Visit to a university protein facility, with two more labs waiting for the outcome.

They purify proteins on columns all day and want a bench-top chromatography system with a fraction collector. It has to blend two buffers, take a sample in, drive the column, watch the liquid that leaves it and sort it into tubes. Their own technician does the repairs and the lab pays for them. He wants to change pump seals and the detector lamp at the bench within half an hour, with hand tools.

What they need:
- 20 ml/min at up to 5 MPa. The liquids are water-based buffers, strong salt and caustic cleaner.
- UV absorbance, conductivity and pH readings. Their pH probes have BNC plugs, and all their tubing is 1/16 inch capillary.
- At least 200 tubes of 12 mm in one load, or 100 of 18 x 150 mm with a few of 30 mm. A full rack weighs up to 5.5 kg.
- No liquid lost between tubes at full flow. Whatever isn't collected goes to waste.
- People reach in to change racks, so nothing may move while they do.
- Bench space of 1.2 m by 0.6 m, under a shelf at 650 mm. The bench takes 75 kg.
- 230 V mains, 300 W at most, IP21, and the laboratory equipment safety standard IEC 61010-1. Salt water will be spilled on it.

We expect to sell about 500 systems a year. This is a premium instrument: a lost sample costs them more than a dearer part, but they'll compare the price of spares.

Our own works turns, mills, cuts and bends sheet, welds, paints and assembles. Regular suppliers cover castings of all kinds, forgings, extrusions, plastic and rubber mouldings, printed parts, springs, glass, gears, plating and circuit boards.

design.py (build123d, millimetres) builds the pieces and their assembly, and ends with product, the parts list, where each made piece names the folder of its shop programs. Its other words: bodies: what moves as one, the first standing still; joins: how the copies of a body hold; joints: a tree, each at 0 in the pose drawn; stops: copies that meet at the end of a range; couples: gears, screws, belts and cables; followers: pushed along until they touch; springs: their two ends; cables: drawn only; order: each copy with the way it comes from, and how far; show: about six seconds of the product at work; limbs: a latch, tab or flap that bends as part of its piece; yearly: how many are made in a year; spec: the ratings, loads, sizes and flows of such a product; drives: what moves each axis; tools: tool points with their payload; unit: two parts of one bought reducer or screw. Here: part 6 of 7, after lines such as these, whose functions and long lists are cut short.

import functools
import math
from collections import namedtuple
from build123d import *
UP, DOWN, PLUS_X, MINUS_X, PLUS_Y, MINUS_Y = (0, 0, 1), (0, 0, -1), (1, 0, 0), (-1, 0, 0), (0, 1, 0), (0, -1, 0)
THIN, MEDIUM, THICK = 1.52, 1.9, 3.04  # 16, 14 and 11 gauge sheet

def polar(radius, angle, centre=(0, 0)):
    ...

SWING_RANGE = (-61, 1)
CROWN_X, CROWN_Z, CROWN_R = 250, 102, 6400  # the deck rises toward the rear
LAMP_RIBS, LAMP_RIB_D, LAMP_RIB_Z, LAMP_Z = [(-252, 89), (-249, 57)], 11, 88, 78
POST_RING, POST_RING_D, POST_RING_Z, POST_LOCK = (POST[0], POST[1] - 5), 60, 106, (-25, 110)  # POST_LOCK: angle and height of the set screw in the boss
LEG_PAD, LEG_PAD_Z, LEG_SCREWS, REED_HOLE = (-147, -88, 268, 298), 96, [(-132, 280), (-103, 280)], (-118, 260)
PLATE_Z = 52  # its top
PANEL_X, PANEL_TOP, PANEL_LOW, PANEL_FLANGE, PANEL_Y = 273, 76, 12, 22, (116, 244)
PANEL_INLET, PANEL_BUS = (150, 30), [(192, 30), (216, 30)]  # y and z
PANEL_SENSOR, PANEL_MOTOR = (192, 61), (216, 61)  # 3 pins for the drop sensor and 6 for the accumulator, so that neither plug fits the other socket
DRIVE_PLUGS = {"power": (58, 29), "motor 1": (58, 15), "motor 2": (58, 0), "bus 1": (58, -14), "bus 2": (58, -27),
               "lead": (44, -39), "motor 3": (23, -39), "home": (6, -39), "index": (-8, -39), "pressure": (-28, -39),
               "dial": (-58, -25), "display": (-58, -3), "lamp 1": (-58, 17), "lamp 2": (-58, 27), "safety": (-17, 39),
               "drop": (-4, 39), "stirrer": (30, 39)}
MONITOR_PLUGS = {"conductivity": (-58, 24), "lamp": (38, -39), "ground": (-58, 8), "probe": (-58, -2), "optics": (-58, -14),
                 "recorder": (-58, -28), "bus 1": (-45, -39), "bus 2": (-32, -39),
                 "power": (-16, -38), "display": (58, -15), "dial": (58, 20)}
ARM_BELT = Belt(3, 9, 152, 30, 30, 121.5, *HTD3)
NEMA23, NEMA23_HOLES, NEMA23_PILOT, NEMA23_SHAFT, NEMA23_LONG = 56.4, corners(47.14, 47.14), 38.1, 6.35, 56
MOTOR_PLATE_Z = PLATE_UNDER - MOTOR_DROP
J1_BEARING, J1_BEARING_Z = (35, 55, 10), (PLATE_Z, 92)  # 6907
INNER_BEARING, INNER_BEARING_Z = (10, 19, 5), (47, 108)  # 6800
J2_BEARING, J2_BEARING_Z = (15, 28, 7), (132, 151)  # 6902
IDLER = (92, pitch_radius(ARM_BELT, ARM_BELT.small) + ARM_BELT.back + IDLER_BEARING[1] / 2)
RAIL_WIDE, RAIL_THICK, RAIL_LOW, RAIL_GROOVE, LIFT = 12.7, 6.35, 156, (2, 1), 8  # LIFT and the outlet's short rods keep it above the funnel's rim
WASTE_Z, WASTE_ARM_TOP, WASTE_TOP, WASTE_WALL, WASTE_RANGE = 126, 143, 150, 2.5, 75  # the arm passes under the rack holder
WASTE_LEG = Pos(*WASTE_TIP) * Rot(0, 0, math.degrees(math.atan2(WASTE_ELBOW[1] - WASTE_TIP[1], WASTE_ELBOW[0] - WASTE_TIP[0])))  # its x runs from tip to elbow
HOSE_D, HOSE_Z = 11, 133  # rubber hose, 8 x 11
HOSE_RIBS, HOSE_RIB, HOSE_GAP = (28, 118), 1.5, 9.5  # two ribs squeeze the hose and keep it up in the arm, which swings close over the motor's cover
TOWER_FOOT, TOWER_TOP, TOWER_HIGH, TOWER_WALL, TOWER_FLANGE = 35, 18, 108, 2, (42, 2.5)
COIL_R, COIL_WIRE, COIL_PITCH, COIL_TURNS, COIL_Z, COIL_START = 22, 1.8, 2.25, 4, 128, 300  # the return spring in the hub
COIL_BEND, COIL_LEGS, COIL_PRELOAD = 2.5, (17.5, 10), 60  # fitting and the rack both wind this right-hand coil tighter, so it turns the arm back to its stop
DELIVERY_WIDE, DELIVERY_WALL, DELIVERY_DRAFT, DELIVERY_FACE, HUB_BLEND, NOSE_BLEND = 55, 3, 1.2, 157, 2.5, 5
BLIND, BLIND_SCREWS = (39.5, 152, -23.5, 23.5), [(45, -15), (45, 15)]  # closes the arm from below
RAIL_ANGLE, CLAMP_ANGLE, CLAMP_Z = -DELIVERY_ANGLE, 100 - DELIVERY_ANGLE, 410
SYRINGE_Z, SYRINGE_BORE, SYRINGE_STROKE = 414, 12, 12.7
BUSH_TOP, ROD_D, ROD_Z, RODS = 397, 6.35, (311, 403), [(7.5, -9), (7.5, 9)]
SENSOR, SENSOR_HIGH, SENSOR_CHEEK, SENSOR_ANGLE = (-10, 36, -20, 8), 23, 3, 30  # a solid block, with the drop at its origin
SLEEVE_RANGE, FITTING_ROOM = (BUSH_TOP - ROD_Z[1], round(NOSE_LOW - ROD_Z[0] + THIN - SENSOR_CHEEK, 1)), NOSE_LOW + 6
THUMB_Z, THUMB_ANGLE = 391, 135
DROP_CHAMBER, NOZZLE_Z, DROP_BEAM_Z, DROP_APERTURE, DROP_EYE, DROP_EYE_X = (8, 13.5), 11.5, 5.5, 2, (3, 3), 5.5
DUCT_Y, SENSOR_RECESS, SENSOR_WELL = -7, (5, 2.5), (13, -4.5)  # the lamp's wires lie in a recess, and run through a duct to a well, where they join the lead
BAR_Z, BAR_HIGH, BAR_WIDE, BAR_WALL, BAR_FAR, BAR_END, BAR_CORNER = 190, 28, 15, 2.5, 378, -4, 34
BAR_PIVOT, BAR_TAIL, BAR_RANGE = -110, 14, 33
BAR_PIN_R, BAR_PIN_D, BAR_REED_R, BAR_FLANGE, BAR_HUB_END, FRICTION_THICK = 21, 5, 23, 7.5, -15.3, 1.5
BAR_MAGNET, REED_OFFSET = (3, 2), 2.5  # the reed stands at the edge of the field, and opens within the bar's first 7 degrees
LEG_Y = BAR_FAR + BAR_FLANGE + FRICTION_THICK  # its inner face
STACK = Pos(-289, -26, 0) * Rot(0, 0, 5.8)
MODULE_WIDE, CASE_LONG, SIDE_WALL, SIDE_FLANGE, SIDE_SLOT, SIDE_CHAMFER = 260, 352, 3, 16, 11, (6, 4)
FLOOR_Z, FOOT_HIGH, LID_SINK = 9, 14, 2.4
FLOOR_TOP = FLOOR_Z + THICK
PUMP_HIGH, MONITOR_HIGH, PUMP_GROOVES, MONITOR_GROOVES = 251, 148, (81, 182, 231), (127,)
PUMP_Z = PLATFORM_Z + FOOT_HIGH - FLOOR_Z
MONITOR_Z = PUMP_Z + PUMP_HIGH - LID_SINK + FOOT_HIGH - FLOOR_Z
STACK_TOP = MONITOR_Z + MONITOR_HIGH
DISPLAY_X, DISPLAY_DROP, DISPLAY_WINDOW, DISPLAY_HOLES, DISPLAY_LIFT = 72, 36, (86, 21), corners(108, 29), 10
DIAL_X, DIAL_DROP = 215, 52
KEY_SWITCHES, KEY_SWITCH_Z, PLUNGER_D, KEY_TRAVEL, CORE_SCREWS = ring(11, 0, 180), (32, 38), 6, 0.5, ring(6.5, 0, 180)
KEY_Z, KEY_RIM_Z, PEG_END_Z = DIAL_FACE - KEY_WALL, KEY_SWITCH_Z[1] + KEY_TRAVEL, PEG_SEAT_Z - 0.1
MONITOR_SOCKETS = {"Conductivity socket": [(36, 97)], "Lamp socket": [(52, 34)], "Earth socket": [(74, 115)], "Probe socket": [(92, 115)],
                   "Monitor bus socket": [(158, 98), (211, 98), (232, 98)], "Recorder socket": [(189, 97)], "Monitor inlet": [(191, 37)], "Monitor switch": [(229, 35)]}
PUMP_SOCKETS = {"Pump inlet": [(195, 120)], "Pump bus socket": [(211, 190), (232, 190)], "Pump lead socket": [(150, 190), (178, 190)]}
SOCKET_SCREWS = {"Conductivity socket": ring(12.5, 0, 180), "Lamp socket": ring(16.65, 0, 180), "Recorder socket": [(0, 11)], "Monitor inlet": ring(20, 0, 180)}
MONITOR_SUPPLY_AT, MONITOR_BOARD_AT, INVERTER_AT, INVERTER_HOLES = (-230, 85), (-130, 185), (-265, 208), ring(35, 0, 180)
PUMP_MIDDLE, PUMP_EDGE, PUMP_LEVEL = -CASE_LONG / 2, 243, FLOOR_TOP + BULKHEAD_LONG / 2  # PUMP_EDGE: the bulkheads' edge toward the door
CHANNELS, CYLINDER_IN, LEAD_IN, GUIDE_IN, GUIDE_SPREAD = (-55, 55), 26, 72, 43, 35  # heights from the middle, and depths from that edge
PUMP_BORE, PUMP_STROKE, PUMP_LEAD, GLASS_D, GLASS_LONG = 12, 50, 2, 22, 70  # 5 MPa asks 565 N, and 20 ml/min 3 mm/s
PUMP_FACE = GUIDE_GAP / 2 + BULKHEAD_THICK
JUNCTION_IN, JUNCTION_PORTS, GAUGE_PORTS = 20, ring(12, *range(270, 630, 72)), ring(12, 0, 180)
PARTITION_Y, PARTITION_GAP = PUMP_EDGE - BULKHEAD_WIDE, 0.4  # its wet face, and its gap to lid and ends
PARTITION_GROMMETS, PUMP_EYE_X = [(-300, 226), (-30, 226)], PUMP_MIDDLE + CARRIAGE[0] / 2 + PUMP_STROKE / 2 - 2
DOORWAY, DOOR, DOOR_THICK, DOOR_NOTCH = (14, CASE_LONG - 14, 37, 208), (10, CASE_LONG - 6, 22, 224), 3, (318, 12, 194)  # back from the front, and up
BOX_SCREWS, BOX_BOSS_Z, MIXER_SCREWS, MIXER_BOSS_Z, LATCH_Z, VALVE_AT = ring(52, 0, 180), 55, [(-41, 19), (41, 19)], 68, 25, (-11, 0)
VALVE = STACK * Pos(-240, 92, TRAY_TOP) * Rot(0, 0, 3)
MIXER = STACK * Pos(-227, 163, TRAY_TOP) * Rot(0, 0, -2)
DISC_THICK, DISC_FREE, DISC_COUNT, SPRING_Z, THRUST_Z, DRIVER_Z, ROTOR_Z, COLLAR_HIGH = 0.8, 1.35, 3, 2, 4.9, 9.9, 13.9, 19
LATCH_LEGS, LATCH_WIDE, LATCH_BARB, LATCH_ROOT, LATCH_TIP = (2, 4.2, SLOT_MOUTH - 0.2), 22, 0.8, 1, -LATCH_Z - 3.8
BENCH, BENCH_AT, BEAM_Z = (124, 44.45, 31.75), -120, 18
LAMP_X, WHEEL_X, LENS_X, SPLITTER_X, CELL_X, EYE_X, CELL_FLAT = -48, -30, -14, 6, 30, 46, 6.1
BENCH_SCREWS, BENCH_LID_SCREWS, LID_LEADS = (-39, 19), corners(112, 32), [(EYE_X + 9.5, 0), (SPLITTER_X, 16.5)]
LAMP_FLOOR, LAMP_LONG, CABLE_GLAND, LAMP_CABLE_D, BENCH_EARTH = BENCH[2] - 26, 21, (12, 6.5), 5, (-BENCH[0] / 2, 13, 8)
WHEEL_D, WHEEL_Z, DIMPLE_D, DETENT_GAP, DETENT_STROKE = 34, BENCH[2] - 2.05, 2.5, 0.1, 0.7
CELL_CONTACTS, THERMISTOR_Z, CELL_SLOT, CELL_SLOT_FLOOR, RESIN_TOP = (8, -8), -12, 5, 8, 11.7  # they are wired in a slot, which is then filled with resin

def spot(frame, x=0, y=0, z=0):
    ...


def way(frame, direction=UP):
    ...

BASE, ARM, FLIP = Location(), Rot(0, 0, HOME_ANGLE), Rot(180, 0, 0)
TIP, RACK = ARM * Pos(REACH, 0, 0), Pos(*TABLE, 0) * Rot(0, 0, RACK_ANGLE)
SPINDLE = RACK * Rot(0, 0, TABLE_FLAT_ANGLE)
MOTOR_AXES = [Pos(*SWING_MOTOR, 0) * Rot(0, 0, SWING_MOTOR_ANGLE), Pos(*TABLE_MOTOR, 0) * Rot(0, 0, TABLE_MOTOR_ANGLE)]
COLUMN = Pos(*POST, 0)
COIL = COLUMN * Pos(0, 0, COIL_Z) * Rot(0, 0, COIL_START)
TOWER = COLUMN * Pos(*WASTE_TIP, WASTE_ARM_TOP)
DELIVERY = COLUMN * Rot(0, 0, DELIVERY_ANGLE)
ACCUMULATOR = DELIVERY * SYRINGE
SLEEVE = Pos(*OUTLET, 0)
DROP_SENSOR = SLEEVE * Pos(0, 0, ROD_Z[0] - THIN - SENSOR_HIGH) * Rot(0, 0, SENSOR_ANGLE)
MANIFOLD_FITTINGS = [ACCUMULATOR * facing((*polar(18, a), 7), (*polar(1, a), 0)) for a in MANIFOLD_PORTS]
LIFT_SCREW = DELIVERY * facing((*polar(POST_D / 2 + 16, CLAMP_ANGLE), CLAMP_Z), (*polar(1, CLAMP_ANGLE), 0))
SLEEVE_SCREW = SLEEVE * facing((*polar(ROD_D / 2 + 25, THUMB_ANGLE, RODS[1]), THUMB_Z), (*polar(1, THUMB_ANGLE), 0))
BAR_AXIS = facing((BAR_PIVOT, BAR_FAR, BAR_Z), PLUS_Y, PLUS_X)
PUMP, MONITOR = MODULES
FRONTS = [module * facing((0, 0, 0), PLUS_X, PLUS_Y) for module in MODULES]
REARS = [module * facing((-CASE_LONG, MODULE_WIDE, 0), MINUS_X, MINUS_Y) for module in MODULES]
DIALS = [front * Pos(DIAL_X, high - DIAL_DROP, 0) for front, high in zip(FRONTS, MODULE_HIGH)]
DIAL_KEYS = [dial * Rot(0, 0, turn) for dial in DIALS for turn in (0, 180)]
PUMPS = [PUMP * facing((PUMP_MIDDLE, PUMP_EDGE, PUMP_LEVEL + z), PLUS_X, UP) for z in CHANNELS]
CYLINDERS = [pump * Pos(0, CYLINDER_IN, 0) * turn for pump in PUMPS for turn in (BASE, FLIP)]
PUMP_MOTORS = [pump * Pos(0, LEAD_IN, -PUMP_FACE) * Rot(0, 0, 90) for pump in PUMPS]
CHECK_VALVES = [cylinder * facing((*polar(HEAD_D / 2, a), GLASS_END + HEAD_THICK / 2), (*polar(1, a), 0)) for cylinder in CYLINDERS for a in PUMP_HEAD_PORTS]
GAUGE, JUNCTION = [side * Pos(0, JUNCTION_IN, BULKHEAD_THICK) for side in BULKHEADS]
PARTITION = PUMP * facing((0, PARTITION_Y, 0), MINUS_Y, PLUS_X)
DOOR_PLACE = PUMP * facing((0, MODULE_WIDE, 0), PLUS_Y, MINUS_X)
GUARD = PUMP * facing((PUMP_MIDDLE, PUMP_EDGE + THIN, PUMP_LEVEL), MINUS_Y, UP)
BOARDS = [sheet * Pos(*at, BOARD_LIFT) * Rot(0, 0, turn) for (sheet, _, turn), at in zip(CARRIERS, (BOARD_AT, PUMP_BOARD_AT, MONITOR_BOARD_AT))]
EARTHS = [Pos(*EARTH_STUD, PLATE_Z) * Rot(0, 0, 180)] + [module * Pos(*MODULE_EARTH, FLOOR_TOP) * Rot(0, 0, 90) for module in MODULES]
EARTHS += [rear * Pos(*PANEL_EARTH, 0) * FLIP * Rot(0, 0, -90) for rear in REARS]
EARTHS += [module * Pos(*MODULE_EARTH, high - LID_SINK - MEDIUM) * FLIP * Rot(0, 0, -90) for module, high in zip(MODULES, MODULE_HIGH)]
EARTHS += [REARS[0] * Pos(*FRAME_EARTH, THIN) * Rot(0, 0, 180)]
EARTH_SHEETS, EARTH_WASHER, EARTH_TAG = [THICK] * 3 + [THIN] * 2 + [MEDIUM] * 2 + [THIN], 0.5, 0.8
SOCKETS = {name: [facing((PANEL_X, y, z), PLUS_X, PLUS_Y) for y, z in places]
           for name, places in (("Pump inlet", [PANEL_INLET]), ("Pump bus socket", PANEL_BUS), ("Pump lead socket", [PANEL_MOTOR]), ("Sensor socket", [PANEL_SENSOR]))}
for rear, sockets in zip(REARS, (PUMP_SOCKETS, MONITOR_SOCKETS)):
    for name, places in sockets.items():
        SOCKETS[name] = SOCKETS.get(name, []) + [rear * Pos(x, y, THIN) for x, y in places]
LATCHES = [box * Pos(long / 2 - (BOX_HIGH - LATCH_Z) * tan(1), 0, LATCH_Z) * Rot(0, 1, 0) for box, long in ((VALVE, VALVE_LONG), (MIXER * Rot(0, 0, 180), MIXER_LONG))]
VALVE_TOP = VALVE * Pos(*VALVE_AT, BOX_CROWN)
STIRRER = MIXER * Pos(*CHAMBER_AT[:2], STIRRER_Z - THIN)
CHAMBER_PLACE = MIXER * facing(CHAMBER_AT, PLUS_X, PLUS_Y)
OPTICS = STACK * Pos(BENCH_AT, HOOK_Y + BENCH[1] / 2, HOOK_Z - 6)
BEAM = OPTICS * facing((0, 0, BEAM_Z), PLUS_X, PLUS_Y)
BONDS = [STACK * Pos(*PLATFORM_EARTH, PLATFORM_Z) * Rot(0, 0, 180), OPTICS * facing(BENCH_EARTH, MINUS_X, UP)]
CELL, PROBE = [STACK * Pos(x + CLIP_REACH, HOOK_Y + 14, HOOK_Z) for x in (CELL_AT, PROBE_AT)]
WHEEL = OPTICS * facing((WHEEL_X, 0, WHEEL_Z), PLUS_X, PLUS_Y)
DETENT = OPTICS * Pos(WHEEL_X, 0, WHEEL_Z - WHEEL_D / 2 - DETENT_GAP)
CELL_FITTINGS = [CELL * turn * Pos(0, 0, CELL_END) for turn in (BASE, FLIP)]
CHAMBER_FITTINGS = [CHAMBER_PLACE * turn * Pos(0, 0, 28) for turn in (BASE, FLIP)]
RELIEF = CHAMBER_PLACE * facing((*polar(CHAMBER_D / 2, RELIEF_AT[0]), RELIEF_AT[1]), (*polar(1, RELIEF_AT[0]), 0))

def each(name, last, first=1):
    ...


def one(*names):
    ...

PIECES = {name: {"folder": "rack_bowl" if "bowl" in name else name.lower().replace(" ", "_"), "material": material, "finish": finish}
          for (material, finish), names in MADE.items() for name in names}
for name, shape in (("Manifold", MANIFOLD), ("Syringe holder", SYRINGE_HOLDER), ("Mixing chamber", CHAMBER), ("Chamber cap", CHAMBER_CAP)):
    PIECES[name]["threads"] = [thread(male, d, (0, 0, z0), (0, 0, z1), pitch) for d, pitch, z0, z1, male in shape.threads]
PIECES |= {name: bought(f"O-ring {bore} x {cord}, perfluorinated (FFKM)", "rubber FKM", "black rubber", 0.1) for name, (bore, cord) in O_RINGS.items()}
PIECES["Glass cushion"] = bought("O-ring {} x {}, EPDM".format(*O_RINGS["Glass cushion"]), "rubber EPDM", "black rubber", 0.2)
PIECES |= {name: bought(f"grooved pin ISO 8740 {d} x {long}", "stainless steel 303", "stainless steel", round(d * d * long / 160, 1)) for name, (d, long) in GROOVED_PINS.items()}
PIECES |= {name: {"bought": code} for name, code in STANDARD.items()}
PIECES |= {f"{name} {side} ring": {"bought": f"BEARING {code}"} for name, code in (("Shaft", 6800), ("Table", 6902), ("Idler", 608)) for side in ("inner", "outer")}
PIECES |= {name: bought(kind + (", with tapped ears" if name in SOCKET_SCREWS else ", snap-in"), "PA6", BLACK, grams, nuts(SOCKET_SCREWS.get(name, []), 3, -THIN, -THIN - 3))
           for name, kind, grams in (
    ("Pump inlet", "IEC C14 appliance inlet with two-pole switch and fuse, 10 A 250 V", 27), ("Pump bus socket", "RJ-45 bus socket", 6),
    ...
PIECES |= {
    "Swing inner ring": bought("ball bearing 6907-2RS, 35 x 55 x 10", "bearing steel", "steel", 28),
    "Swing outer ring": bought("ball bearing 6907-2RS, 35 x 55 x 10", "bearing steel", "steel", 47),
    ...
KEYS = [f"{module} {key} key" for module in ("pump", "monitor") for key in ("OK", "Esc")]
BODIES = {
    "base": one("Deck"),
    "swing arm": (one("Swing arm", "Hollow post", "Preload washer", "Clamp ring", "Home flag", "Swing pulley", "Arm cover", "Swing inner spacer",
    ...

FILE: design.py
def joined(how, *pairs):
    """pairs: (copies, what each is joined to)."""
    return [[copy, other if isinstance(other, str) else other[k * len(other) // len(copies)], how] for copies, other in pairs for k, copy in enumerate(copies)]


PANELS = {"Connector panel-1": one("Pump inlet", "Sensor socket", "Pump lead socket") + each("Pump bus socket", 2),
          "Pump rear panel-1": ["Pump inlet-2"] + each("Pump lead socket", 3, 2) + each("Pump bus socket", 4, 3)}
# Tight bearing seats are drawn at their nominal size, for N7 and k5
# The yellow rack is a spare, which only lies on the fitted one.
JOINS = (
    joined("press", (each("Swing outer ring", 2), "Deck-1"), (each("Shaft outer ring", 2), "Hollow post-1"),
           (each("Table outer ring", 2), "Swing arm-1"), (["Swing inner ring-2"], "Hollow post-1"),
           (["Shaft inner ring-2"], "Inner shaft-1"), (["Table inner ring-2"], "Table shaft-1"), (one("Key pin"), "Rack holder-1"), (one("Waste pin"), "Post foot-1"),
           (one("Bar pin"), "Bar hub-1"), (one("Bar hub"), "Safety bar-1"),
           (each("Board standoff", 12), one("Board carrier", "Pump shelf", "Monitor floor")), (each("Display standoff", 8), one("Pump front plate", "Monitor front plate")),
           (["Post pin-1"] * 2, one("Post foot", "Deck")), (each("Driver pin", 2), "Valve driver-1"), (each("Door nut", 4), "Pump wet side-1"),
           (each("Encoder rotor", 2), each("Dial", 2)), (each("Dial key", 4), each("Key plunger", 4)))
    + joined("glue", (each("Collector foot", 4), "Lower housing-1"), (each("Platform foot", 4), "Platform-1"), (each("Module foot", 8), one("Pump floor", "Monitor floor")),
             (each("Indicator lamp", 2), "Deck-1"), (each("Rack magnet", 3), "Rack holder-1"), (one("Bar magnet"), "Bar hub-1"),
             (one("Reed switch"), "Bar leg-1"), (one("Waste tower"), "Waste arm-1"),
             (one("Funnel"), "Waste tower-1"), (one("Drop lamp", "Drop photocell"), "Sensor housing-1"),
             (each("Key switch", 4), each("Dial core", 2)), (each("Guide bush", 8), each("Carriage", 2)),
             (each("Sheet bush", 5, 4), one("Pump front plate", "Monitor front plate")), (each("Upright cap", 2), each("Upright", 2)),
             (each("Latch", 2), one("Valve housing", "Mixer housing")),
             (one("Stirrer shaft") + each("Stirrer magnet", 2), "Magnet rotor-1"),
             (each("Cell contact", 2) + one("Cell thermistor", "Cell resin"), "Conductivity cell-1"),
             (one("Deck bush"), "Deck-1"), (each("Sheet bush", 2), "Bench lid-1"), (["Sheet bush-3"], "Rod link-1"),
             (each("Filter", 3), "Filter wheel-1"), (one("Lens", "Beam splitter") + each("Photodiode", 2), "Optical bench-1"))
    + joined("snap", (one("Red holder", "Yellow holder"), one("Red rack bowl", "Yellow rack bowl")),
             *[(sockets, panel) for panel, sockets in PANELS.items()],
             *[(each(name, len(places)), "Monitor rear panel-1") for name, places in MONITOR_SOCKETS.items() if name not in SOCKET_SCREWS])
    + joined("magnet", (each("Keeper screw", 3), each("Rack magnet", 3)))
    + joined("clamp", (each("Cell clip", 2), one("Conductivity cell", "Probe holder")))
    + joined("rests", (each("Module foot", 8), one("Platform", "Module lid")), (one("Yellow rack bowl"), "Red holder-1"),
             (["Tray-1"] * 2, each("Monitor side", 2)), (one("Valve housing", "Mixer housing"), "Tray-1")))

def joint(name, kind, on, moves, frame, span=None, **more):
    return {"name": name, "type": kind, "on": on, "moves": moves, "at": spot(frame), "axis": way(frame), **({"range": list(span)} if span else {}), **more}


# "after": the spare rack passes under the outlet only with the sleeve raised, and a rack turns right round only between swings of -8 and -50.
# Beyond those the controller turns it no further than its corners clear the safety bar and the post.
JOINTS = [
    joint("swing", "hinge", "base", "swing arm", Pos(0, 0, J1_BEARING_Z[1]), SWING_RANGE, after={"outlet height": SLEEVE_RANGE[1]}),
    joint("turntable", "hinge", "swing arm", "turntable", TIP * Pos(0, 0, J2_BEARING_Z[1]), after={"outlet height": SLEEVE_RANGE[1], "swing": -25}),
    joint("inner shaft", "hinge", "swing arm", "inner shaft", Pos(0, 0, INNER_BEARING_Z[1])),
    joint("idler", "hinge", "swing arm", "idler", ARM * Pos(*IDLER, ARM_BELT.z)),
    joint("swing rotor", "hinge", "base", "swing rotor", MOTOR_AXES[0] * Pos(0, 0, PLATE_Z)),
    joint("table rotor", "hinge", "base", "table rotor", MOTOR_AXES[1] * Pos(0, 0, MOTOR_PLATE_Z)),
    joint("waste arm", "hinge", "base", "waste arm", COLUMN * Pos(0, 0, WASTE_Z), (0, WASTE_RANGE)),
    joint("lift", "slide", "base", "delivery arm", COLUMN * Pos(0, 0, CLAMP_Z), (-LIFT, 0), holds_by=one("Lift screw", "Post"), after={"swing": SWING_RANGE[1], "waste arm": 40}),
    joint("outlet height", "slide", "delivery arm", "outlet", SLEEVE * Pos(0, 0, THUMB_Z), SLEEVE_RANGE, holds_by=["Sleeve screw-1", "Outlet rod-2"], after={"waste arm": 40}),
    joint("accumulator", "slide", "delivery arm", "plunger", ACCUMULATOR * Pos(0, 0, -20), (-SYRINGE_STROKE, 0)),
    joint("safety bar", "hinge", "base", "safety bar", BAR_AXIS * FLIP, (0, BAR_RANGE), holds_by=one("Friction washer", "Bar hub")),
    *[joint(f"pump {side}", "slide", "base", f"carriage {side}", pump * Pos(0, GUIDE_IN, 0), (-PUMP_STROKE / 2, PUMP_STROKE / 2)) for side, pump in zip("AB", PUMPS)],
    *[joint(f"lead screw {side}", "hinge", "base", f"lead screw {side}", face) for side, face in zip("AB", PUMP_MOTORS)],
    joint("valve", "hinge", "base", "valve rotor", VALVE_TOP),
    joint("stirrer", "hinge", "base", "stirrer", STIRRER),
    *[joint(name, "hinge", "base", name, dial) for name, dial in zip(("pump dial", "monitor dial"), DIALS)],
    *[joint(name, "slide", "base", name, key * Pos(*KEY_SWITCHES[0], KEY_Z), (-KEY_TRAVEL, 0)) for name, key in zip(KEYS, DIAL_KEYS)],
    joint("filter wheel", "hinge", "base", "filter wheel", WHEEL, holds_by=one("Detent ball", "Filter wheel")),
    joint("detent ball", "slide", "base", "detent ball", DETENT, (-DETENT_STROKE, 0))]


def put(copies, frame=BASE, side=UP, travel=30):
    """copies come in from a side of a frame. A bare name stands for its first copy."""
    copies = copies if isinstance(copies, list) else [copies if copies[0] == "@" or copies[-1].isdigit() else f"{copies}-1"]
    return [{"put": copies, "from": way(frame, side), "travel": travel}]


def group(name, first, steps, *how):
    """It is built aside on its first piece, and then put in."""
    return [{"group": name, "steps": [{"put": first if isinstance(first, list) else [first if first[-1].isdigit() else f"{first}-1"]}, *steps]}, *put(f"@{name}", *how)]


def wound(name):
    return [{"put": one(name), "in_place": "wound"}]


def share(name, count, k):
    """The k-th set of so many copies."""
    return each(name, count * k, count * (k - 1) + 1)


def bearing(name, k):
    return [f"{name} outer ring-{k}", f"{name} inner ring-{k}"]


def supply_steps(k):
    return put(share("Board standoff", 4, k), side=DOWN) + put(f"Power supply-{k}") + put(share("Supply screw", 4, k) if k < 3 else each("Floor screw", 4), side=DOWN)


def board_steps(k, board):
    return put(board) + put(share("Board screw", 4, k))


def earthing(k):
    return put(f"Earth stud-{k}", EARTHS[k - 1], DOWN) + [step for name in ("washer", "tag", "nut") for step in put(f"Earth {name}-{k}", EARTHS[k - 1])]


def bonding(k):
    return [step for copy in (f"washer-{len(EARTHS) + k}", f"tag-{len(EARTHS) + k}", f"screw-{k}") for step in put(f"Earth {copy}", BONDS[k - 1], UP, 12)]


def stepper_steps(k, pulley_name):
    return (put([f"Stepper-{k}", f"Stepper shaft-{k}"], travel=70) + put(share("Motor screw", 4, k), side=DOWN) + put(pulley_name, side=DOWN)
            + put(f"Motor set screw-{k}", MOTOR_AXES[k - 1], PLUS_X, 8))


def module_steps(k, name, sides, inside, sockets):
    front, rear, screws = FRONTS[k - 1], REARS[k - 1], share("Case screw", 8, k)
    keys = put(share("Key switch", 2, k) + share("Key plunger", 2, k), front) + put(share("Dial key", 2, k), front) + put(share("Key screw", 4, k), front, DOWN)
    return group(name, f"{name} front plate", (
        put(share("Display standoff", 4, k), front, DOWN) + put(f"Display-{k}", front) + put(share("Display screw", 4, k), front)
        + put(f"Sheet bush-{k + 3}", front, DOWN) + put([f"Encoder-{k}", f"Encoder rotor-{k}"], front) + sides + put(screws[:4], front)
        + put(f"{name} bezel", front, UP, 40) + put(share("Bezel screw", 3, k), front, DOWN) + put(f"Dial-{k}", front)
        + group(f"{name} keys", f"Dial core-{k}", keys, front, UP, 45) + put(share("Core screw", 2, k), front, DOWN)
        + group(f"{name} chassis", f"{name} floor", earthing(k + 1) + inside, rear, UP, CASE_LONG + 10)
        + group(f"{name} top", f"Module lid-{k}", earthing(k + 5), rear, UP, CASE_LONG + 10)
        + group(f"{name} back", f"{name} rear panel", sockets + earthing(k + 3), rear) + put(screws[4:], rear) + put(share("Module foot", 4, k), side=DOWN)))


def carriage_steps(k):
    pump, bushes = PUMPS[k - 1], share("Guide bush", 4, k)
    return group(f"carriage {k}", f"Carriage-{k}", put(bushes[:2], pump, UP, 40) + put(bushes[2:], pump, DOWN, 40) + put(f"Lead nut-{k}", pump) + put(share("Nut screw", 2, k), pump),
                 pump, UP, 140)


def cylinder_steps(k):
    cylinder, stud = CYLINDERS[k - 1], put(f"Piston stud-{(k + 1) // 2}", CYLINDERS[k - 1], DOWN) if k % 2 else []
    return (group(f"piston {k}", f"Pump piston-{k}", put(f"Guide ring-{k}", cylinder) + put(f"Piston seal-{k}", cylinder) + stud, cylinder, UP, 100)
            + put(f"Cylinder cup-{k}", cylinder, UP, 100) + put(share("Tie spacer", 4, k), cylinder)
            + put(f"Glass cushion-{k}", cylinder, UP, 100) + put(f"Glass cylinder-{k}", cylinder, UP, 100)
            + group(f"head {k}", f"Pump head-{k}", put(f"Cylinder seal-{k}", cylinder, DOWN) + put(f"Inlet valve-{k}", CHECK_VALVES[2 * k - 2], UP, 12)
                    + put(f"Outlet valve-{k}", CHECK_VALVES[2 * k - 1], UP, 12), cylinder) + put(f"Head plate-{k}", cylinder) + put(share("Tie screw", 4, k), cylinder))


CHASSIS_STEPS = (
    earthing(1) + put(each("Grommet", 2)) + put(each("Swing stop", 2), side=DOWN) + put(each("Stop nut", 2))
    + put("Optical sensor") + put("Sensor screw") + stepper_steps(1, "Swing motor pulley")
    + put(each("Motor pillar", 4), side=DOWN) + put(each("Pillar nut", 4))
    + put("Motor plate", side=DOWN) + put(each("Motor plate screw", 4), side=DOWN) + stepper_steps(2, "Table motor pulley"))
# The belt goes in slack on the hub pulley, and the tip pulley then slides into its loop.
ARM_STEPS = (
    put(bearing("Table", 2), side=DOWN, travel=55) + put(one("Table spacer", "Table inner spacer"), side=DOWN, travel=50) + put(bearing("Table", 1), side=DOWN, travel=40)
    + put("Bearing retainer", side=DOWN) + put(each("Retainer screw", 3), side=DOWN, travel=35) + put("Table shaft", travel=55) + put("Pulley spacer", side=DOWN)
    + group("spindle", "Hollow post", put(bearing("Shaft", 2)) + put("Shaft spacer", side=DOWN, travel=70) + put(bearing("Shaft", 1), side=DOWN) + put("Inner shaft", travel=105)
            + put("Hub pulley") + put("Set screw-2", ARM, PLUS_X, 10) + put("Arm belt"), BASE, DOWN)
    + put(each("Hub screw", 4), side=DOWN) + put("Tip pulley", side=DOWN) + put("Set screw-3", SPINDLE, PLUS_X, 10)
    + group("idler", "Idler lever", put("Idler bush", side=DOWN) + put(bearing("Idler", 1), side=DOWN) + put("Idler washer", side=DOWN) + put("Idler screw", side=DOWN), BASE, DOWN)
    + put("Lever screw", side=DOWN) + put("Arm cover", ARM, PLUS_X, 45) + put(each("Cover screw", 4), side=DOWN))
DELIVERY_STEPS = (
    group("syringe", "Syringe holder", put("Syringe barrel", ACCUMULATOR, UP, 45) + put(one("Actuator", "Actuator rod"), ACCUMULATOR, DOWN, 55)
          + put(each("Actuator screw", 4), ACCUMULATOR, UP, 12)
          + group("plunger", "Syringe piston", put("Syringe O-ring", ACCUMULATOR), ACCUMULATOR) + put("Syringe seal", ACCUMULATOR), BASE, DOWN, 75)
    + put("Manifold", ACCUMULATOR, UP, 15) + put("Fitting-1", MANIFOLD_FITTINGS[0], UP, 12) + put("Fitting-2", MANIFOLD_FITTINGS[1], UP, 12)
    + put("Delivery cover", side=DOWN) + put(each("Blind screw", 2), side=DOWN) + put("Nose ring") + put("Outlet bush")
    + put("Nose nut", side=DOWN) + put("Nose screw", DELIVERY, PLUS_X, 15)
    + group("outlet", "Sensor housing", put("Drop lamp", DROP_SENSOR, MINUS_X, 12) + put("Drop photocell", DROP_SENSOR, PLUS_X, 35) + put("Sensor bracket") + put("Fitting-3")
            + put(each("Outlet rod", 2)) + put(each("Outlet screw", 2), side=DOWN), BASE, DOWN, 95)
    + put("Rod link") + put("Sheet bush-3") + put(each("Link screw", 2)) + put("Sleeve screw", SLEEVE_SCREW))
PUMP_STEPS = (
    group("pump drive", "Motor bulkhead", (
        put(one("Pump motor", "Lead screw"), PUMPS[0], DOWN, 130) + put(["Pump motor-2", "Lead screw-2"], PUMPS[0], DOWN, 130) + put(each("Pump motor screw", 8), PUMPS[0])
        + put(each("Guide rod", 4), PUMPS[0]) + put(each("Guide screw", 4), PUMPS[0], DOWN) + carriage_steps(1) + carriage_steps(2)
        + put("Front bulkhead", PUMPS[0]) + put(each("Guide screw", 8, 5), PUMPS[0])
        + [step for k in range(1, 5) for step in cylinder_steps(k)]
        + put("Junction", JUNCTION) + put("Junction screw", JUNCTION) + put("Pressure sensor", GAUGE) + put("Junction screw-2", GAUGE)
        + group("partition", "Pump partition", put(each("Grommet", 4, 3), PARTITION) + put(each("Optical sensor", 4, 3), PARTITION)
                + put(each("Sensor screw", 4, 3), PARTITION), PARTITION)
        + put(each("Partition screw", 4), PARTITION) + put("Pump guard", GUARD, DOWN, 105) + put(each("Guard screw", 4), GUARD, DOWN)))
    + put(each("Bulkhead screw", 4), side=DOWN) + put(each("Shelf pillar", 4)) + put(each("Shelf nut", 4), side=DOWN)
    + group("shelf", "Pump shelf", supply_steps(2)) + put(each("Shelf screw", 4)) + board_steps(2, "Drive board-2"))


def rack_steps(k, colour):
    steps = put(share("Keeper screw", 3, k), side=DOWN) + put(share("Keeper nut", 3, k)) + put(f"{colour} support", travel=60) + put(f"{colour} holder", travel=60)
    return [group(f"{colour} rack", f"{colour} rack bowl", steps)[0], {"put": [f"@{colour} rack"], "path": [[0, 0, 15.5], [-8, 0, 15.5], [-8, 0, 50], [-8, -380, 50]]}]


ORDER = (
    [{"put": one("Deck")}] + put(bearing("Swing", 2), side=DOWN, travel=55) + put(one("Swing spacer", "Swing inner spacer"), side=DOWN, travel=45)
    + put(bearing("Swing", 1), side=DOWN) + put(each("Indicator lamp", 2), side=MINUS_X) + put("Deck bush")
    + put("Return spring") + group("waste arm", "Waste arm", put("Waste tower") + put("Funnel", TOWER), BASE, UP, 40)
    + group("post foot", "Post foot", put(one("Waste pin", "Post pin"), side=DOWN, travel=50), BASE, UP, 50) + put(each("Post screw", 2), side=DOWN)
    + put("Post set screw", Rot(0, 0, POST_LOCK[0]), PLUS_X)
    + put("Connector panel", side=DOWN) + put(each("Panel screw", 2), side=DOWN)
    + group("chassis", "Drive plate", CHASSIS_STEPS, BASE, DOWN, 60) + put(each("Tube screw", 3), side=DOWN) + put(each("Pillar", 6), side=DOWN) + put(PANELS["Connector panel-1"], side=PLUS_X)
    + group("arm", "Swing arm", ARM_STEPS, BASE, UP, 100) + put("Preload washer", side=DOWN, travel=45)
    + put("Clamp ring", side=DOWN, travel=45) + put("Home flag", side=DOWN, travel=40)
    + put("Swing pulley", side=DOWN, travel=40) + put(each("Pulley screw", 4), side=DOWN) + wound("Swing belt")
    + put("Sensor pillar", side=DOWN) + put("Optical sensor-2", side=DOWN) + put("Sensor screw-2", side=DOWN)
    + put("Inner spacer", side=DOWN, travel=40) + put("Inner pulley", side=DOWN) + put("Set screw-1", ARM, PLUS_X, 10) + wound("Table belt")
    + group("electronics", "Board carrier", supply_steps(1) + board_steps(1, "Drive board-1"), BASE, DOWN, 40) + put(each("Carrier screw", 4), side=DOWN)
    + group("underside", "Lower housing", put(each("Collector foot", 4), side=DOWN), BASE, DOWN, 75) + put(each("Housing screw", 6), side=DOWN)
    + group("holder", "Rack holder", put(each("Rack magnet", 3) + one("Key pin"))) + put(each("Holder screw", 3))
    + group("safety bar", "Bar leg", put("Reed switch", side=PLUS_Y) + put("Friction washer", side=MINUS_Y)
            + group("bar", "Safety bar", group("bar hub", "Bar hub", put(one("Bar pin", "Bar magnet"), side=PLUS_Y), BASE, PLUS_Y), BASE, MINUS_Y, 15)
            + put("Bar spring washer", side=MINUS_Y) + put("Bar pivot", side=MINUS_Y, travel=40) + put("Pivot nut", side=PLUS_Y)) + put(each("Leg screw", 2))
    + group("post", "Post", put("Post cap") + put("Post rail", side=PLUS_X) + put("Rail screw-3", side=PLUS_X)
            + group("delivery arm", "Delivery arm", DELIVERY_STEPS, BASE, DOWN, 330)
            + put("Rail stop", side=PLUS_X) + put("Lift nut", side=DOWN) + put("Lift screw", LIFT_SCREW), BASE, UP, 50) + put(each("Rail screw", 2), side=PLUS_X)
    + put("Hose coupling") + rack_steps(1, "Red") + rack_steps(2, "Yellow")
    + group("platform", "Platform", put(each("Platform foot", 4), side=DOWN) + bonding(1)
            + group("frame", "Upright", put(each("Frame rail", 2), STACK, MINUS_X) + put(each("Frame screw", 2), STACK, PLUS_X, 50) + put("Upright-2", STACK, MINUS_X)
                    + put(each("Frame screw", 4, 3), STACK, MINUS_X, 50) + put(each("Upright cap", 2))) + put(each("Upright screw", 4), side=DOWN), STACK, MINUS_X)
    + module_steps(1, "Pump", put("Pump side", FRONTS[0], DOWN) + group("wet side", "Pump wet side", put(each("Door nut", 4), DOOR_PLACE, DOWN) + put("Pump door", DOOR_PLACE)
                                                                       + put(each("Door screw", 4), DOOR_PLACE), FRONTS[0], DOWN), PUMP_STEPS,
                   put(PANELS["Pump rear panel-1"], REARS[0]) + earthing(len(EARTHS)))
    + module_steps(2, "Monitor", put(each("Monitor side", 2), FRONTS[1], DOWN),
                   supply_steps(3) + board_steps(3, "Monitor board") + put("Lamp inverter") + put(each("Floor screw", 6, 5), side=DOWN),
                   put([copy for name, places in MONITOR_SOCKETS.items() if name not in SOCKET_SCREWS for copy in each(name, len(places))], REARS[1])
                   + put(one(*SOCKET_SCREWS), REARS[1], DOWN) + put(each("Socket screw", 7), REARS[1]))
    + put("Tray")
    + group("valve", "Valve cover", put(one("Valve motor", "Valve shaft"), side=DOWN, travel=45) + put("Valve collar")
            + put(each("Collar screw", 2)) + [step for spring in each("Disc spring", DISC_COUNT) for step in put(spring)] + put(one("Thrust seat", "Thrust race"))
            + group("driver", "Valve driver", put(each("Driver pin", 2))) + put("Valve rotor")
            + put("Valve head") + put(each("Valve screw", 4)) + put("Valve housing", side=DOWN, travel=50)
            + put(each("Box screw", 2), side=DOWN, travel=70) + put("Latch-1", LATCHES[0], PLUS_X))
    + group("mixer", "Mixer cover", (
        group("stirrer", "Stirrer plate", put(one("Stirrer motor", "Stirrer shaft"), side=DOWN) + put(each("Stirrer motor screw", 2))
              + put("Magnet rotor") + put(each("Stirrer magnet", 2)), BASE, DOWN)
        + put(each("Stirrer screw", 2), side=DOWN) + put("Mixer housing", side=DOWN, travel=45) + put(each("Mixer screw", 2)) + put("Latch-2", LATCHES[1], PLUS_X)
        + group("chamber", "Mixing chamber", put("Stir bar", CHAMBER_PLACE, DOWN)
                + put("Chamber O-ring", CHAMBER_PLACE, DOWN) + put("Chamber cap", CHAMBER_PLACE, DOWN) + put("Fitting-4", CHAMBER_PLACE) + put("Fitting-5", CHAMBER_PLACE, DOWN))
        + put("Chamber saddle") + put(each("Saddle screw", 2)) + put("Chamber screw") + put("Relief valve", RELIEF, UP, 12)))
    + group("optical unit", "Optical bench", group("filters", "Filter wheel", put(each("Filter", 3), BEAM))
            + put(one("Mercury lamp", "Lens", "Beam splitter") + each("Photodiode", 2))
            + put("Bench plug", STACK, MINUS_X) + bonding(2) + put("Bench lid") + put(each("Sheet bush", 2)) + put("Cable gland") + put(each("Bench lid screw", 4))
            + put(one("Filter detent", "Detent ball"), side=DOWN) + put("Filter hood") + put(each("Hood screw", 2))
            + put("Flow cell", travel=45) + put("Locking nut", side=DOWN), STACK, PLUS_Y)
            + put(each("Bench screw", 2), STACK, PLUS_Y, 55)
    + group("cell", "Conductivity cell", put("Cell liner") + put("Cell electrode") + put("Cell electrode-2", side=DOWN) + put("Cell fitting") + put("Cell fitting-2", side=DOWN)
            + put(each("Cell contact", 2) + one("Cell thermistor"), STACK, PLUS_Y) + [{"put": one("Cell resin"), "in_place": "poured"}] + put("Cell clip", travel=45), STACK, PLUS_Y)
    + put("Clip screw", STACK, PLUS_Y)
    + group("probe holder", "Probe holder", put("Cell clip-2", travel=45), STACK, PLUS_Y) + put("Clip screw-2", STACK, PLUS_Y))


def cable(d, finish, *runs):
    """runs: (body, frame, points). The cable passes each point on a line with its neighbours."""
    points = [(body, Vector(spot(frame, *p))) for body, frame, places in runs for p in places]
    heads = [((points[min(k + 1, len(points) - 1)][1] - p).normalized() if k + 1 < len(points) else Vector()) + ((p - points[k - 1][1]).normalized() if k else Vector())
             for k, (_, p) in enumerate(points)]
    return {"d": d, "finish": finish, "through": [[body, [round(v, 1) for v in p], [round(v, 3) for v in head.normalized()]] for (body, p), head in zip(points, heads)]}


def wiring(frame, board, plugs, *leads):
    """leads: (diameter, finish, points, the board's plug at which it ends, and for a single wire its pin's place along that plug)."""
    def end(name, along=0):
        return "base", board, [(plugs[name][0], plugs[name][1] + along, z) for z in (15, 1.6)]
    return [cable(d, finish, ("base", frame, points), *([end(*plug)] if plug else [])) for d, finish, points, *plug in leads]


def cores(lead):
    """A twin lead's two wires run side by side; thicker leads are sheathed cables."""
    if lead["d"] != TWIN:
        return [lead]
    return [lead | {"through": [[body, [round(v + side * step, 1) for v, step in zip(p, (0.4, 0.5, 0.3))], head] for body, p, head in lead["through"]]} for side in (-1, 1)]


TWIN = 1.1
MAINS, EARTH, DIRECT, SIGNAL, GREY, GREEN, ORANGE = "brown rubber", "#7ab030 rubber", "red rubber", "#8a8a8a rubber", "#a9a89f rubber", "#7fc48e plastic", "#c8643c plastic"
COLLECTOR_WIRING = wiring(
    BASE, BOARDS[0], DRIVE_PLUGS, (5, MAINS, [(257, 150, 32), (238, 155, 33), (223, 162, 50), (212, 185, 68), (170, 238, 70), (70, 244, 72), (32, 224, 78), (10, 212, 66)]),
    (2.5, EARTH, [(257, 163, 36), (240, 168, 36), (229, 167, 50), (222, 178, 62), (214, 192, 60), (221, 200, 53.3)]),
    (4, DIRECT, [(10, 190, 66), (12, 176, 77), (-8, 158, 78), (-36, 142, 78)], "power"),
    (4, SIGNAL, [(175, 130, 101), (168, 139, 94), (152, 140, 76), (120, 128, 68), (40, 116, 70), (-32, 121, 77)], "motor 1"),
    (4, SIGNAL, [(83, 206.6, 83), (68, 210, 78), (50, 192, 68), (30, 140, 64), (-32, 108, 77)], "motor 2"),
    (2, SIGNAL, [(-58, 27, 57), (-62, 36, 68), (-90, 56, 75)], "home"),
    (2, SIGNAL, [(51, 14, 26.5), (62, 38, 26), (30, 100, 26), (-2, 118, 29), (-12, 120, 50), (-14, 106, 62), (-30, 66, 68), (-60, 52, 75), (-104, 54, 77)], "index"),
    *[(TWIN, DIRECT, [(x + 3.8, y, LAMP_Z), (x + 14, y, 76.3), (-213, y, 77), (-198, y + 24, 75), (-178, 131 - 11 * k, 75)], f"lamp {2 - k}")
      for k, (x, y) in enumerate(LAMP_RIBS)],
    (TWIN, SIGNAL, [(BAR_PIVOT + REED_OFFSET, LEG_Y + 14, BAR_Z + BAR_REED_R), (-100, 409, 205), (-88, 400, 180), (-86, 380, 142), (-86, 336, 108), (-86, 276, 102), (-106, 260, 108),
                    (*REED_HOLE, 99), (*REED_HOLE, 91), (*REED_HOLE, 83), (-121, 246, 74), (-124, 162, 76)], "safety"),
    *[(3, SIGNAL, [(257, y, 30), (238, y - 14, 30), (x, 169, 50), (x - 14, 164, 62 + 4 * k), (140, 141, 57 + 4 * k), (40, 100, 58), (-32, 93 - 12 * k, 75)], f"bus {k + 1}")
      for k, ((y, _), x) in enumerate(zip(PANEL_BUS, (225, 221)))],
    (3, SIGNAL, [(257, *PANEL_SENSOR), (236, 186, 72), (190, 176, 78), (146, 154, 84), (40, 130, 82), (-40, 132, 84), (-96, 142, 82)], "drop"),
    (3, SIGNAL, [(257, *PANEL_MOTOR), (236, 210, 72), (190, 172, 78), (146, 150, 84), (40, 80, 76), (-32, 64, 77), (-75, 64, 80)], "motor 3"))
DROP_TAIL = DROP_EYE_X + DROP_EYE[1]
OUTSIDE_LINES = [
    cable(3, GREY, ("outlet", DROP_SENSOR, [(x, 0, DROP_BEAM_Z) for x in (DROP_TAIL, SENSOR[1], SENSOR[1] + 6)]),
          ("base", BASE, [(187, 192, 314), (228, 205, 285), (272, 212, 217), (320, 212, 132), (355, 205, 88), (334, 196, 68), (305, 192, 61), (PANEL_X + 2.5, *PANEL_SENSOR)])),
    *[cable(0.6, "black rubber", ("outlet", DROP_SENSOR, [(x, y, DROP_BEAM_Z + z) for x, y in (
        (-DROP_TAIL, 0), (-9.4, -2), (-9.2, DUCT_Y + 1.8), (-7, DUCT_Y), (0, DUCT_Y), (10, DUCT_Y), (14.5, SENSOR_WELL[1]), (12.5, -1), (DROP_TAIL, 0))])) for z in (-0.5, 0.5)],
    cable(4, GREY, ("delivery arm", DELIVERY, [(DELIVERY_FACE - 98, 0, 411), (51, 0, 410), (BLIND_SCREWS[0][0], 0, 403), (BLIND_SCREWS[0][0], 0, 386)]),
          ("base", BASE, [(240, 246, 350), (238, 241, 301), (257, 235, 246), (287, 228, 195), (316, 224, 135), (326, 218, 76), (305, 216, 61), (PANEL_X + 2.5, *PANEL_MOTOR)])),
    # The green capillary's loop is the slack for the outlet's highest setting.
    cable(1.6, GREEN, ("delivery arm", MANIFOLD_FITTINGS[0], [(0, 0, 0), (0, 0, 12)]), ("delivery arm", BASE, [(130, 172, 462), (128, 145, 473)]),
          ("outlet", BASE, [(111, 141, 479), (98, 150, 472)]), ("outlet", SLEEVE, [(0, 0, ROD_Z[1] + 5), (0, 0, ROD_Z[1] - 1)]),
          ("delivery arm", SLEEVE, [(0, 0, BUSH_TOP), (0, 0, FITTING_ROOM + 4)]),
          ("outlet", DROP_SENSOR, [(0, 0, SENSOR_HIGH + 8), (0, 0, NOZZLE_Z)])),
    cable(HOSE_D, "black rubber", ("waste arm", TOWER, [(0, 0, TOWER_HIGH - 16)]),
          ("waste arm", COLUMN * WASTE_LEG, [(-7, 0, 178), (-8, 0, 163), (-4, 0, 148), (7, 0, 137), *[(x, 0, HOSE_Z) for x in (22, 37, HOSE_RIBS[1] - 10, HOSE_RIBS[1])]]),
          ("waste arm", COLUMN, [(-51, -30, HOSE_Z), (-28, -31.5, HOSE_Z)]),
          ("base", BASE, [(250, 208, 123), (272, 183, 114), (287, 148, 110), (287.5, 86, 110), (287, 6, CROWN_Z + 7)])),
    cable(1.6, ORANGE, ("base", CHAMBER_PLACE, [(0, 0, 28), (0, 0, 38)]),
          ("base", BASE, [(-486, 104, 531), (-437, 104, 546), (-380, 98, 534), (-343, 85, 501), (-338, 70, 467), (-353, 55, 441), (-378, 38, 428)]))]
BACK = 16 - CASE_LONG - THIN  # the sockets' inner ends


def bonds(high):
    """From the floor's earth stud to those of rear panel and lid."""
    lid = high - LID_SINK - MEDIUM - EARTH_WASHER - EARTH_TAG
    return [(2.5, EARTH, [(EARTH_WASHER + EARTH_TAG - CASE_LONG, 132, 33), (-343, 130, 35), (-332, 118, 27), (-325, 113, 13.3)]),
            (2.5, EARTH, [(-325, 119, lid), (-325, 122, lid - 14), (-336, 112, lid - 50), (-338, 108, 50), (-329, 108, 26), (-325, 111, 13.3)])]


KEY_WIRES = [(-1, 1, 0), (-1, -1, 5), (1, 1, 2.5), (1, -1, 5)]  # key, pole and pin: each key has its own input, and both share the ground


def panel_leads(high, *on):
    """From the display, the dial's encoder and its keys; on: their ways to the board."""
    display, dial = high - DISPLAY_DROP, high - DIAL_DROP
    return [(4, SIGNAL, [(10, DISPLAY_X - 3, display), (-15, DISPLAY_X - 3, display), *on[0]], "display"),
            (2.5, SIGNAL, [(4.5, DIAL_X - 20, dial), (4.5, 150, dial + 8), (5.5, 100, display), (4, DISPLAY_X + 8, display), (-15, DISPLAY_X + 6, display), *on[1]], "dial"),
            *[(1, SIGNAL, [(35, DIAL_X + 5.9 * key, dial + pole), (33.5, DIAL_X + 1.5 * key, dial + pole), *[(x, DIAL_X + 0.6 * key, dial + 0.6 * pole) for x in (28, 0, -4)],
                           *[(x + 0.8 * key, y + 0.8 * key, z + 0.6 * pole) for x, y, z in on[2]]], "dial", pin) for key, pole, pin in KEY_WIRES]]


def through_partition(k, *on):
    """The k-th of the leads that share the rear grommet."""
    x, z = polar(3.5, 120 * k, PARTITION_GROMMETS[0])
    return [(-326, 151 + 5 * k, 150), (-324, 152 + 5 * k, 205), (x - 5, 154, z - 1), (x, 142, z), (x, 132, z), (-265, 100 - 12 * k, 205), *on]


MOTOR_LEAD_X = PUMP_MIDDLE - PUMP_FACE - NEMA23_LONG + 7

PUMP_WIRING = wiring(
    PUMP, BOARDS[1], DRIVE_PLUGS, (5, MAINS, [(BACK, 65, 120), (-315, 62, 116), (-293, 58, 90), (-290, 58, 61)]),
    (2.5, EARTH, [(BACK, 78, 114), (-326, 96, 100), (-326, 126, 55), (-325, 128, 24), (-325, 119, 13.3)]),
    *bonds(PUMP_HIGH),
    (1.2, DIRECT, [spot(PUMP.inverse() * BOARDS[1], DRIVE_PLUGS["safety"][0] + x, DRIVE_PLUGS["safety"][1], z) for x,
                   z in ((-1.3, 1.6), (-5, 16), (0, 22), (5, 16), (1.3, 1.6))]),  # enables the drivers
    (4, DIRECT, [(-290, 95, 61), (-288, 94, 82), (-260, 78, 90), (-175, 50, 88)], "power"),
    (4, SIGNAL, [(MOTOR_LEAD_X, 171, 96.3), (-309, 169, 108), (-321, 157, 124), *through_partition(0, (-165, 62, 100))], "motor 1"),
    (4, SIGNAL, [(MOTOR_LEAD_X, 171, 206.3), (MOTOR_LEAD_X, 169, 218), *through_partition(1, (-165, 75, 104))[2:]], "motor 2"),
    (3, SIGNAL, [(PUMP_MIDDLE - PUMP_FACE - 6, 205, PUMP_LEVEL), (-268, 190, PUMP_LEVEL), (-312, 180, 124), *through_partition(2, (-90, 104, 110))], "pressure"),
    *[(2, SIGNAL, [(PUMP_EYE_X + 4, PARTITION_Y - THICK - 3, PUMP_LEVEL + z), (PUMP_EYE_X + 13, 133, PUMP_LEVEL + z + 4), (-98 + 10 * k, 122, 86 + 20 * k)], plug)
      for k, (z, plug) in enumerate(zip(CHANNELS, ("home", "index")))],
    *panel_leads(PUMP_HIGH, [(-34, 76, 170)], [(-32, 96, 170)], [(-8, 209, 207), (-24, 170, 224), (-30, 150, 226), (-30, 130, 226), (-36, 108, 190)]),
    *[(3, SIGNAL, [(BACK, MODULE_WIDE - x, z), (-312, MODULE_WIDE - x, z - 2), (-175, y, 112)], plug)
      for (x, z), y, plug in zip(PUMP_SOCKETS["Pump bus socket"] + PUMP_SOCKETS["Pump lead socket"], (86, 98, 112, 42), ("bus 1", "bus 2", "lead", "stirrer"))])
INVERTER_END = (INVERTER_AT[0] + 40, INVERTER_AT[1], FLOOR_TOP + 10)
MONITOR_WIRING = wiring(
    MONITOR, BOARDS[2], MONITOR_PLUGS, (3, MAINS, [(BACK, 62, 37), (-322, 57, 37), (-322, 41, 36), (BACK, 35, 35)]),
    (5, MAINS, [(BACK, 28, 40), (-312, 30, 52), (-205, 60, 58), (-178, 66, 48), (-175, 66, 29)]),
    (2.5, EARTH, [(BACK, 76, 34), (-318, 90, 32), (-316, 126, 26), (-325, 119, 13.3)]),
    *bonds(MONITOR_HIGH),
    (4, DIRECT, [(-175, 108, 29), (-173, 114, 46), (-156, 136, 48)], "power"),
    (4, DIRECT, [INVERTER_END, (-214, 200, 26), (-206, 150, 44), (-150, 128, 56), (-102, 138, 50)], "lamp"),
    (LAMP_CABLE_D, "white rubber", [(BACK, 208, 34), (-322, 208, 30), (INVERTER_AT[0] - 40, *INVERTER_END[1:])]),
    (2.5, EARTH, [(BACK, 200, 34), (-326, 192, 33), (-318, 150, 28), (-321, 126, 24), (-325, 117, 13.3)]),
    *panel_leads(MONITOR_HIGH, [(-58, 145, 66)], [(-55, 180, 80)], [(-45, 212, 80)]),
    *[(3, SIGNAL, [(BACK, MODULE_WIDE - x, z), (-312, MODULE_WIDE - x, z + 2), (-205, MONITOR_BOARD_AT[1] + MONITOR_PLUGS[plug][1], 66)], plug)
      for (x, z), plug in zip(sorted(p for name, places in MONITOR_SOCKETS.items() if "socket" in name and name != "Lamp socket" for p in places),
                              [name for name in MONITOR_PLUGS if name != "lamp"])])


def to_socket(socket):
    return "base", socket, [(0, 0, 30), (0, 0, 2.5)]


STACK_LINES = [
    cable(4, SIGNAL, ("base", VALVE, [(VALVE_AT[0], 0, 16.5), (-20, 8, 9), (-40, 15, 24), (-54, 13, 50), (-66, 13, 55), (-104, 18, 42)]),
          ("base", STACK, [(-380, 112, STACK_TOP + 10), (-396, 110, PUMP_Z + 230)]), to_socket(SOCKETS["Pump lead socket"][1])),
    cable(4, SIGNAL, ("base", MIXER, [(-24, -8, 28.5), (-28, -2, 18), (-40, 8, 32), (-45, 12, 50), (-54, 13, 55), (-116, 18, 42)]),
          ("base", STACK, [(-384, 176, STACK_TOP + 10), (-410, 90, PUMP_Z + 230)]), to_socket(SOCKETS["Pump lead socket"][2])),
    cable(5, GREY, to_socket(SOCKETS["Pump bus socket"][3])[:2] + ([(0, 0, 2.5), (0, 0, 30)],),
          ("base", STACK, [(-408, 28, MONITOR_Z + 20)]), to_socket(SOCKETS["Monitor bus socket"][2])),
    cable(2.5, EARTH, ("base", BONDS[0], [(14, 0, 2.6), (24, 0, 3.5)]), ("base", STACK, [(-370, 268, 38)]), ("base", EARTHS[-1], [(26, -2, 6), (14, 0, 2.6)])),
    cable(2.5, EARTH, ("base", BONDS[1], [(14, 0, 2.6), (26, 0, 5)]), ("base", STACK, [(-225, 354, 330), (-300, 354, 329), (-372, 337, 329)]),
          ("base", SOCKETS["Lamp socket"][0], [(8, 0, 30), (8, 0, 2.5)])),
    *[cable(d, finish, ("base", frame, start), ("base", STACK, [(-300, 354, z), (-372, 337, z)]), to_socket(socket)) for d, finish, frame, start, z, socket in (
        (LAMP_CABLE_D, "black rubber", OPTICS, [*[(LAMP_X, 0, z) for z in (LAMP_FLOOR + LAMP_LONG, 44, 54)], (LAMP_X - 22, 5, 74), (LAMP_X - 60, 12, 66)], 335, SOCKETS["Lamp socket"][0]),
        (3.4, "black rubber", OPTICS, [(EYE_X + 5, 0, BEAM_Z), *[(*LID_LEADS[0], z) for z in (26, 34, 42)], (EYE_X - 10, 20, 66)], 352, SOCKETS["Monitor bus socket"][0]),
        (3.4, "black rubber", OPTICS, [(SPLITTER_X, 16, BEAM_Z), *[(*LID_LEADS[1], z) for z in (26, 34, 42)], (SPLITTER_X - 25, 20, 60)], 346, SOCKETS["Monitor bus socket"][0]),
        (3, SIGNAL, CELL, [(0, CELL_SLOT_FLOOR, CELL_CONTACTS[0]), (0, 20, CELL_CONTACTS[0]), (-20, 30, 18)], 322, SOCKETS["Conductivity socket"][0]))],
    *[cable(0.6, SIGNAL, ("base", CELL, [(x, CELL_SLOT_FLOOR, z), (x, 9.8, z + 2), (x, 9.8, CELL_CONTACTS[0] - 1.5)]))
      for x, z in ((0, CELL_CONTACTS[1]), (-0.7, THERMISTOR_Z), (0.7, THERMISTOR_Z))]]


LINE_Y = PUMP_EDGE + 7  # the capillaries run between the bulkheads and the door


def riser(k):
    """From a check valve round to the door."""
    x, y, z = spot(PUMP.inverse() * CHECK_VALVES[k], 0, 0, 16)
    out, inward = 1 if k % 2 else -1, 1 if x < PUMP_MIDDLE else -1
    turn = [(x + 2 * inward, y + 10, z + 12 * out), (x + 10 * inward, y + 23, z + 5 * out), (x + 26 * inward, LINE_Y, z - 18 * out)]
    return ("base", CHECK_VALVES[k], [(0, 0, 10), (0, 0, 20)]), ("base", PUMP, turn)


def out_of_pump(k):
    """Through the door's notch, and up beside the monitor."""
    x = 2.2 * (k - 2) - DOOR_NOTCH[0]
    return (("base", PUMP, [(x + 4, LINE_Y, 186), (x, 256, 201), (x, 265, 203), (x, 273, 222)]),
            ("base", STACK, [(x, 273, STACK_TOP + 15), (x, 257, STACK_TOP + 44)]))


def at_port(block, place, inward=1):
    """From the door over the block's edge and down into a port, or the other way."""
    (x, y), door = place, PUMP_EDGE - LINE_Y - JUNCTION_IN
    return "base", block, [(x, door, 16), (x, (y + door) / 2, 31), (x, y, 23), (x, y, 14)][::inward]


def across(*places):
    return "base", PUMP, [(x, LINE_Y, z) for x, z in places]


# Buffers run from the tray to the inlet valves, and from the outlet valves through junction and pressure sensor to the mixer; the flow cell feeds the conductivity cell.
# Bottles and column are not fitted, nor the capillaries that they would join: mixer to valve, valve to column, column to flow cell, conductivity cell to probe holder, probe holder to accumulator, relief valve to waste.
BUFFER_LINES = (
    [cable(1.6, "clear", *riser(2 * k), across(*[(-120, 62 + 55 * k), (-260, 150 + 12 * k)] * (k % 2 == 0)), *out_of_pump(k),
           ("base", STACK, [(2.2 * k - 322, 232, STACK_TOP + 40), (3 * k - 318, 214, STACK_TOP + 16)])) for k in range(4)]
    + [cable(1.6, ORANGE, *riser(2 * k + 1), across(*way_over), at_port(JUNCTION, JUNCTION_PORTS[port])) for k, (port, way_over) in enumerate((
        (4, [(-104, 76), (-106, 100)]), (3, [(-230, 80), (-130, 111)]), (1, [(-106, 168), (-106, 140)]), (2, [(-230, 166), (-130, 129)])))]
    + [cable(1.6, ORANGE, at_port(JUNCTION, JUNCTION_PORTS[0], -1), across((-110, 120), (-240, 108)), at_port(GAUGE, GAUGE_PORTS[0])),
       cable(1.6, ORANGE, at_port(GAUGE, GAUGE_PORTS[1], -1), across((-256, 140), (-268, 156), (-300, 164)), *out_of_pump(4), ("base", CHAMBER_FITTINGS[1], [(0, 0, 34), (0, 0, 12), (0, 0, 0)])),
       cable(1.6, ORANGE, ("base", OPTICS, [(CELL_X, 0, 0), (CELL_X, 0, -26), (CELL_X - 35, -2, -58)]), ("base", CELL_FITTINGS[1], [(30, 0, 38), (0, 0, 16), (0, 0, 0)]))])

# Each of the three units takes 100 to 240 V through its switched inlet to a fused supply, which makes a 24 V, 4.5 A rail; its board, with a fuse of its own, makes 5 V, 1 A from that.
# Collector: swing stepper (1.5 A), table stepper (1.5 A) and accumulator (0.6 A) hang on the board's three drivers, the last by a grey lead outside. Home sensor, index sensor
#   and drop sensor (the other grey lead, through a comparator) go to its inputs, and the two lamps to its lamp outputs. The safety bar's reed switch lies in the drivers' enable line, which the
#   controller also reads: once it has opened, the drivers stay off until the run is resumed and both axes are homed. No axis has a brake.
#   The index sensor reads a black mark on the inner pulley, which is left off.
# Pump: steppers A and B (1.5 A each) on two drivers, their home sensors on the home and index inputs. The pressure sensor goes to an analogue input, and the controller stops both
#   at the limit set for the column, 5 MPa at most. Valve motor (0.3 A) on a bridge, with its encoder, and stirrer (0.05 A) on a switched output, through the rear sockets;
#   display, dial and keys on the input headers. The carriages run behind a fixed guard, so a loop stands in the safety plug. A wire from the rear panel earths platform and frame.
# Monitor: the lamp's inverter (0.2 A) on a switched output, conductivity cell with its thermistor, and probe on amplifier inputs; display, dial and keys on headers.
#   The lamp's 1 kV runs in a sheathed cable from inverter to socket and from there to the gland; an earth wire beside it, in the same plug, bonds the optical bench.
# The leads of pressure sensor, stirrer and valve end in JST PH plugs (2 A) of 3, 2 and 6 pins, the supply's in a VH, and all others in XH plugs, which don't fit those headers.
# Collector and pump share one board, so some of its plugs stay empty. A bus cable joins pump and monitor; the collector's bus and the mains inlets are unplugged.
LEADS = COLLECTOR_WIRING + OUTSIDE_LINES + PUMP_WIRING + MONITOR_WIRING + STACK_LINES
CABLES = [wire for lead in LEADS for wire in cores(lead)] + BUFFER_LINES

product = {
    "name": "Chromatography system with fraction collector",
    "yearly": 500,
    "pieces": PIECES, "bodies": BODIES, "joins": JOINS, "joints": JOINTS, "cables": CABLES, "order": ORDER,
    "stops": [{"joint": name, "at": at, "between": [a, b]} for name, at, a, b in (
        ("swing", SWING_RANGE[0], "Home flag-1", "Swing stop-1"), ("swing", SWING_RANGE[1], "Home flag-1", "Swing stop-2"),
        ("waste arm", 0, "Waste arm-1", "Waste pin-1"), ("waste arm", WASTE_RANGE, "Waste arm-1", "Waste pin-1"),
        ("lift", 0, "Delivery arm-1", "Post cap-1"), ("lift", -LIFT, "Delivery arm-1", "Rail stop-1"),
        ("outlet height", SLEEVE_RANGE[0], "Rod link-1", "Outlet bush-1"), ("outlet height", SLEEVE_RANGE[1], "Sensor housing-1", "Outlet bush-1"),
        ("accumulator", 0, "Syringe piston-1", "Manifold-1"), ("accumulator", -SYRINGE_STROKE, "Actuator rod-1", "Actuator-1"),
        ("safety bar", 0, "Bar pin-1", "Bar leg-1"), ("safety bar", BAR_RANGE, "Bar pin-1", "Bar leg-1"),
        *[(f"pump {'AB'[k // 2]}", PUMP_STROKE / 2 * (-1) ** k, f"Pump piston-{k + 1}", f"Pump head-{k + 1}") for k in range(4)],
        *[(name, at, f"Key plunger-{k}", f"Key switch-{k}") for k, name in enumerate(KEYS, 1) for at in (-KEY_TRAVEL, 0)],
        ("detent ball", -DETENT_STROKE, "Detent ball-1", "Filter detent-1"), ("detent ball", 0, "Detent ball-1", "Filter wheel-1"))],
    "couples": [
        {"follows": "swing rotor", "drive": "swing", "between": one("Swing motor pulley", "Swing pulley"), "belt": "Swing belt-1"},
        {"follows": "inner shaft", "drive": "turntable", "between": one("Hub pulley", "Tip pulley"), "belt": "Arm belt-1"},
        {"follows": "table rotor", "drive": "inner shaft", "between": one("Table motor pulley", "Inner pulley"), "belt": "Table belt-1"},
        *[{"follows": f"lead screw {side}", "drive": f"pump {side}", "ratio": -360 / PUMP_LEAD, "between": [f"Lead screw-{k}", f"Lead nut-{k}"], "unit": True}
          for k, side in enumerate("AB", 1)]],
    # The fitted rack's rim pushes the waste arm aside by its tower, against its spring.
    "followers": [{"joint": "waste arm", "between": one("Waste tower", "Red holder"), "toward": -1},
                  {"joint": "detent ball", "between": one("Detent ball", "Filter wheel"), "toward": 1}],
    "limbs": [{"name": f"latch {k}", "of": f"Latch-{k}", "box": [[LATCH_LEGS[1] - 1, -LATCH_WIDE, LATCH_TIP - 1], [20, LATCH_WIDE, LATCH_ROOT]],
               "at": spot(latch, sum(LATCH_LEGS[1:]) / 2, 0, LATCH_ROOT), "axis": way(latch, PLUS_Y), "range": [0, 3.5]} for k, latch in enumerate(LATCHES, 1)],
    "springs": [{"copy": "Return spring-1", "from": ["base", spot(COIL, COIL_R, -COIL_BEND, -COIL_BEND - COIL_LEGS[0])],
                 "to": ["waste arm", spot(COIL, COIL_R, COIL_BEND, COIL_PITCH * COIL_TURNS + COIL_BEND + COIL_LEGS[1])]}],
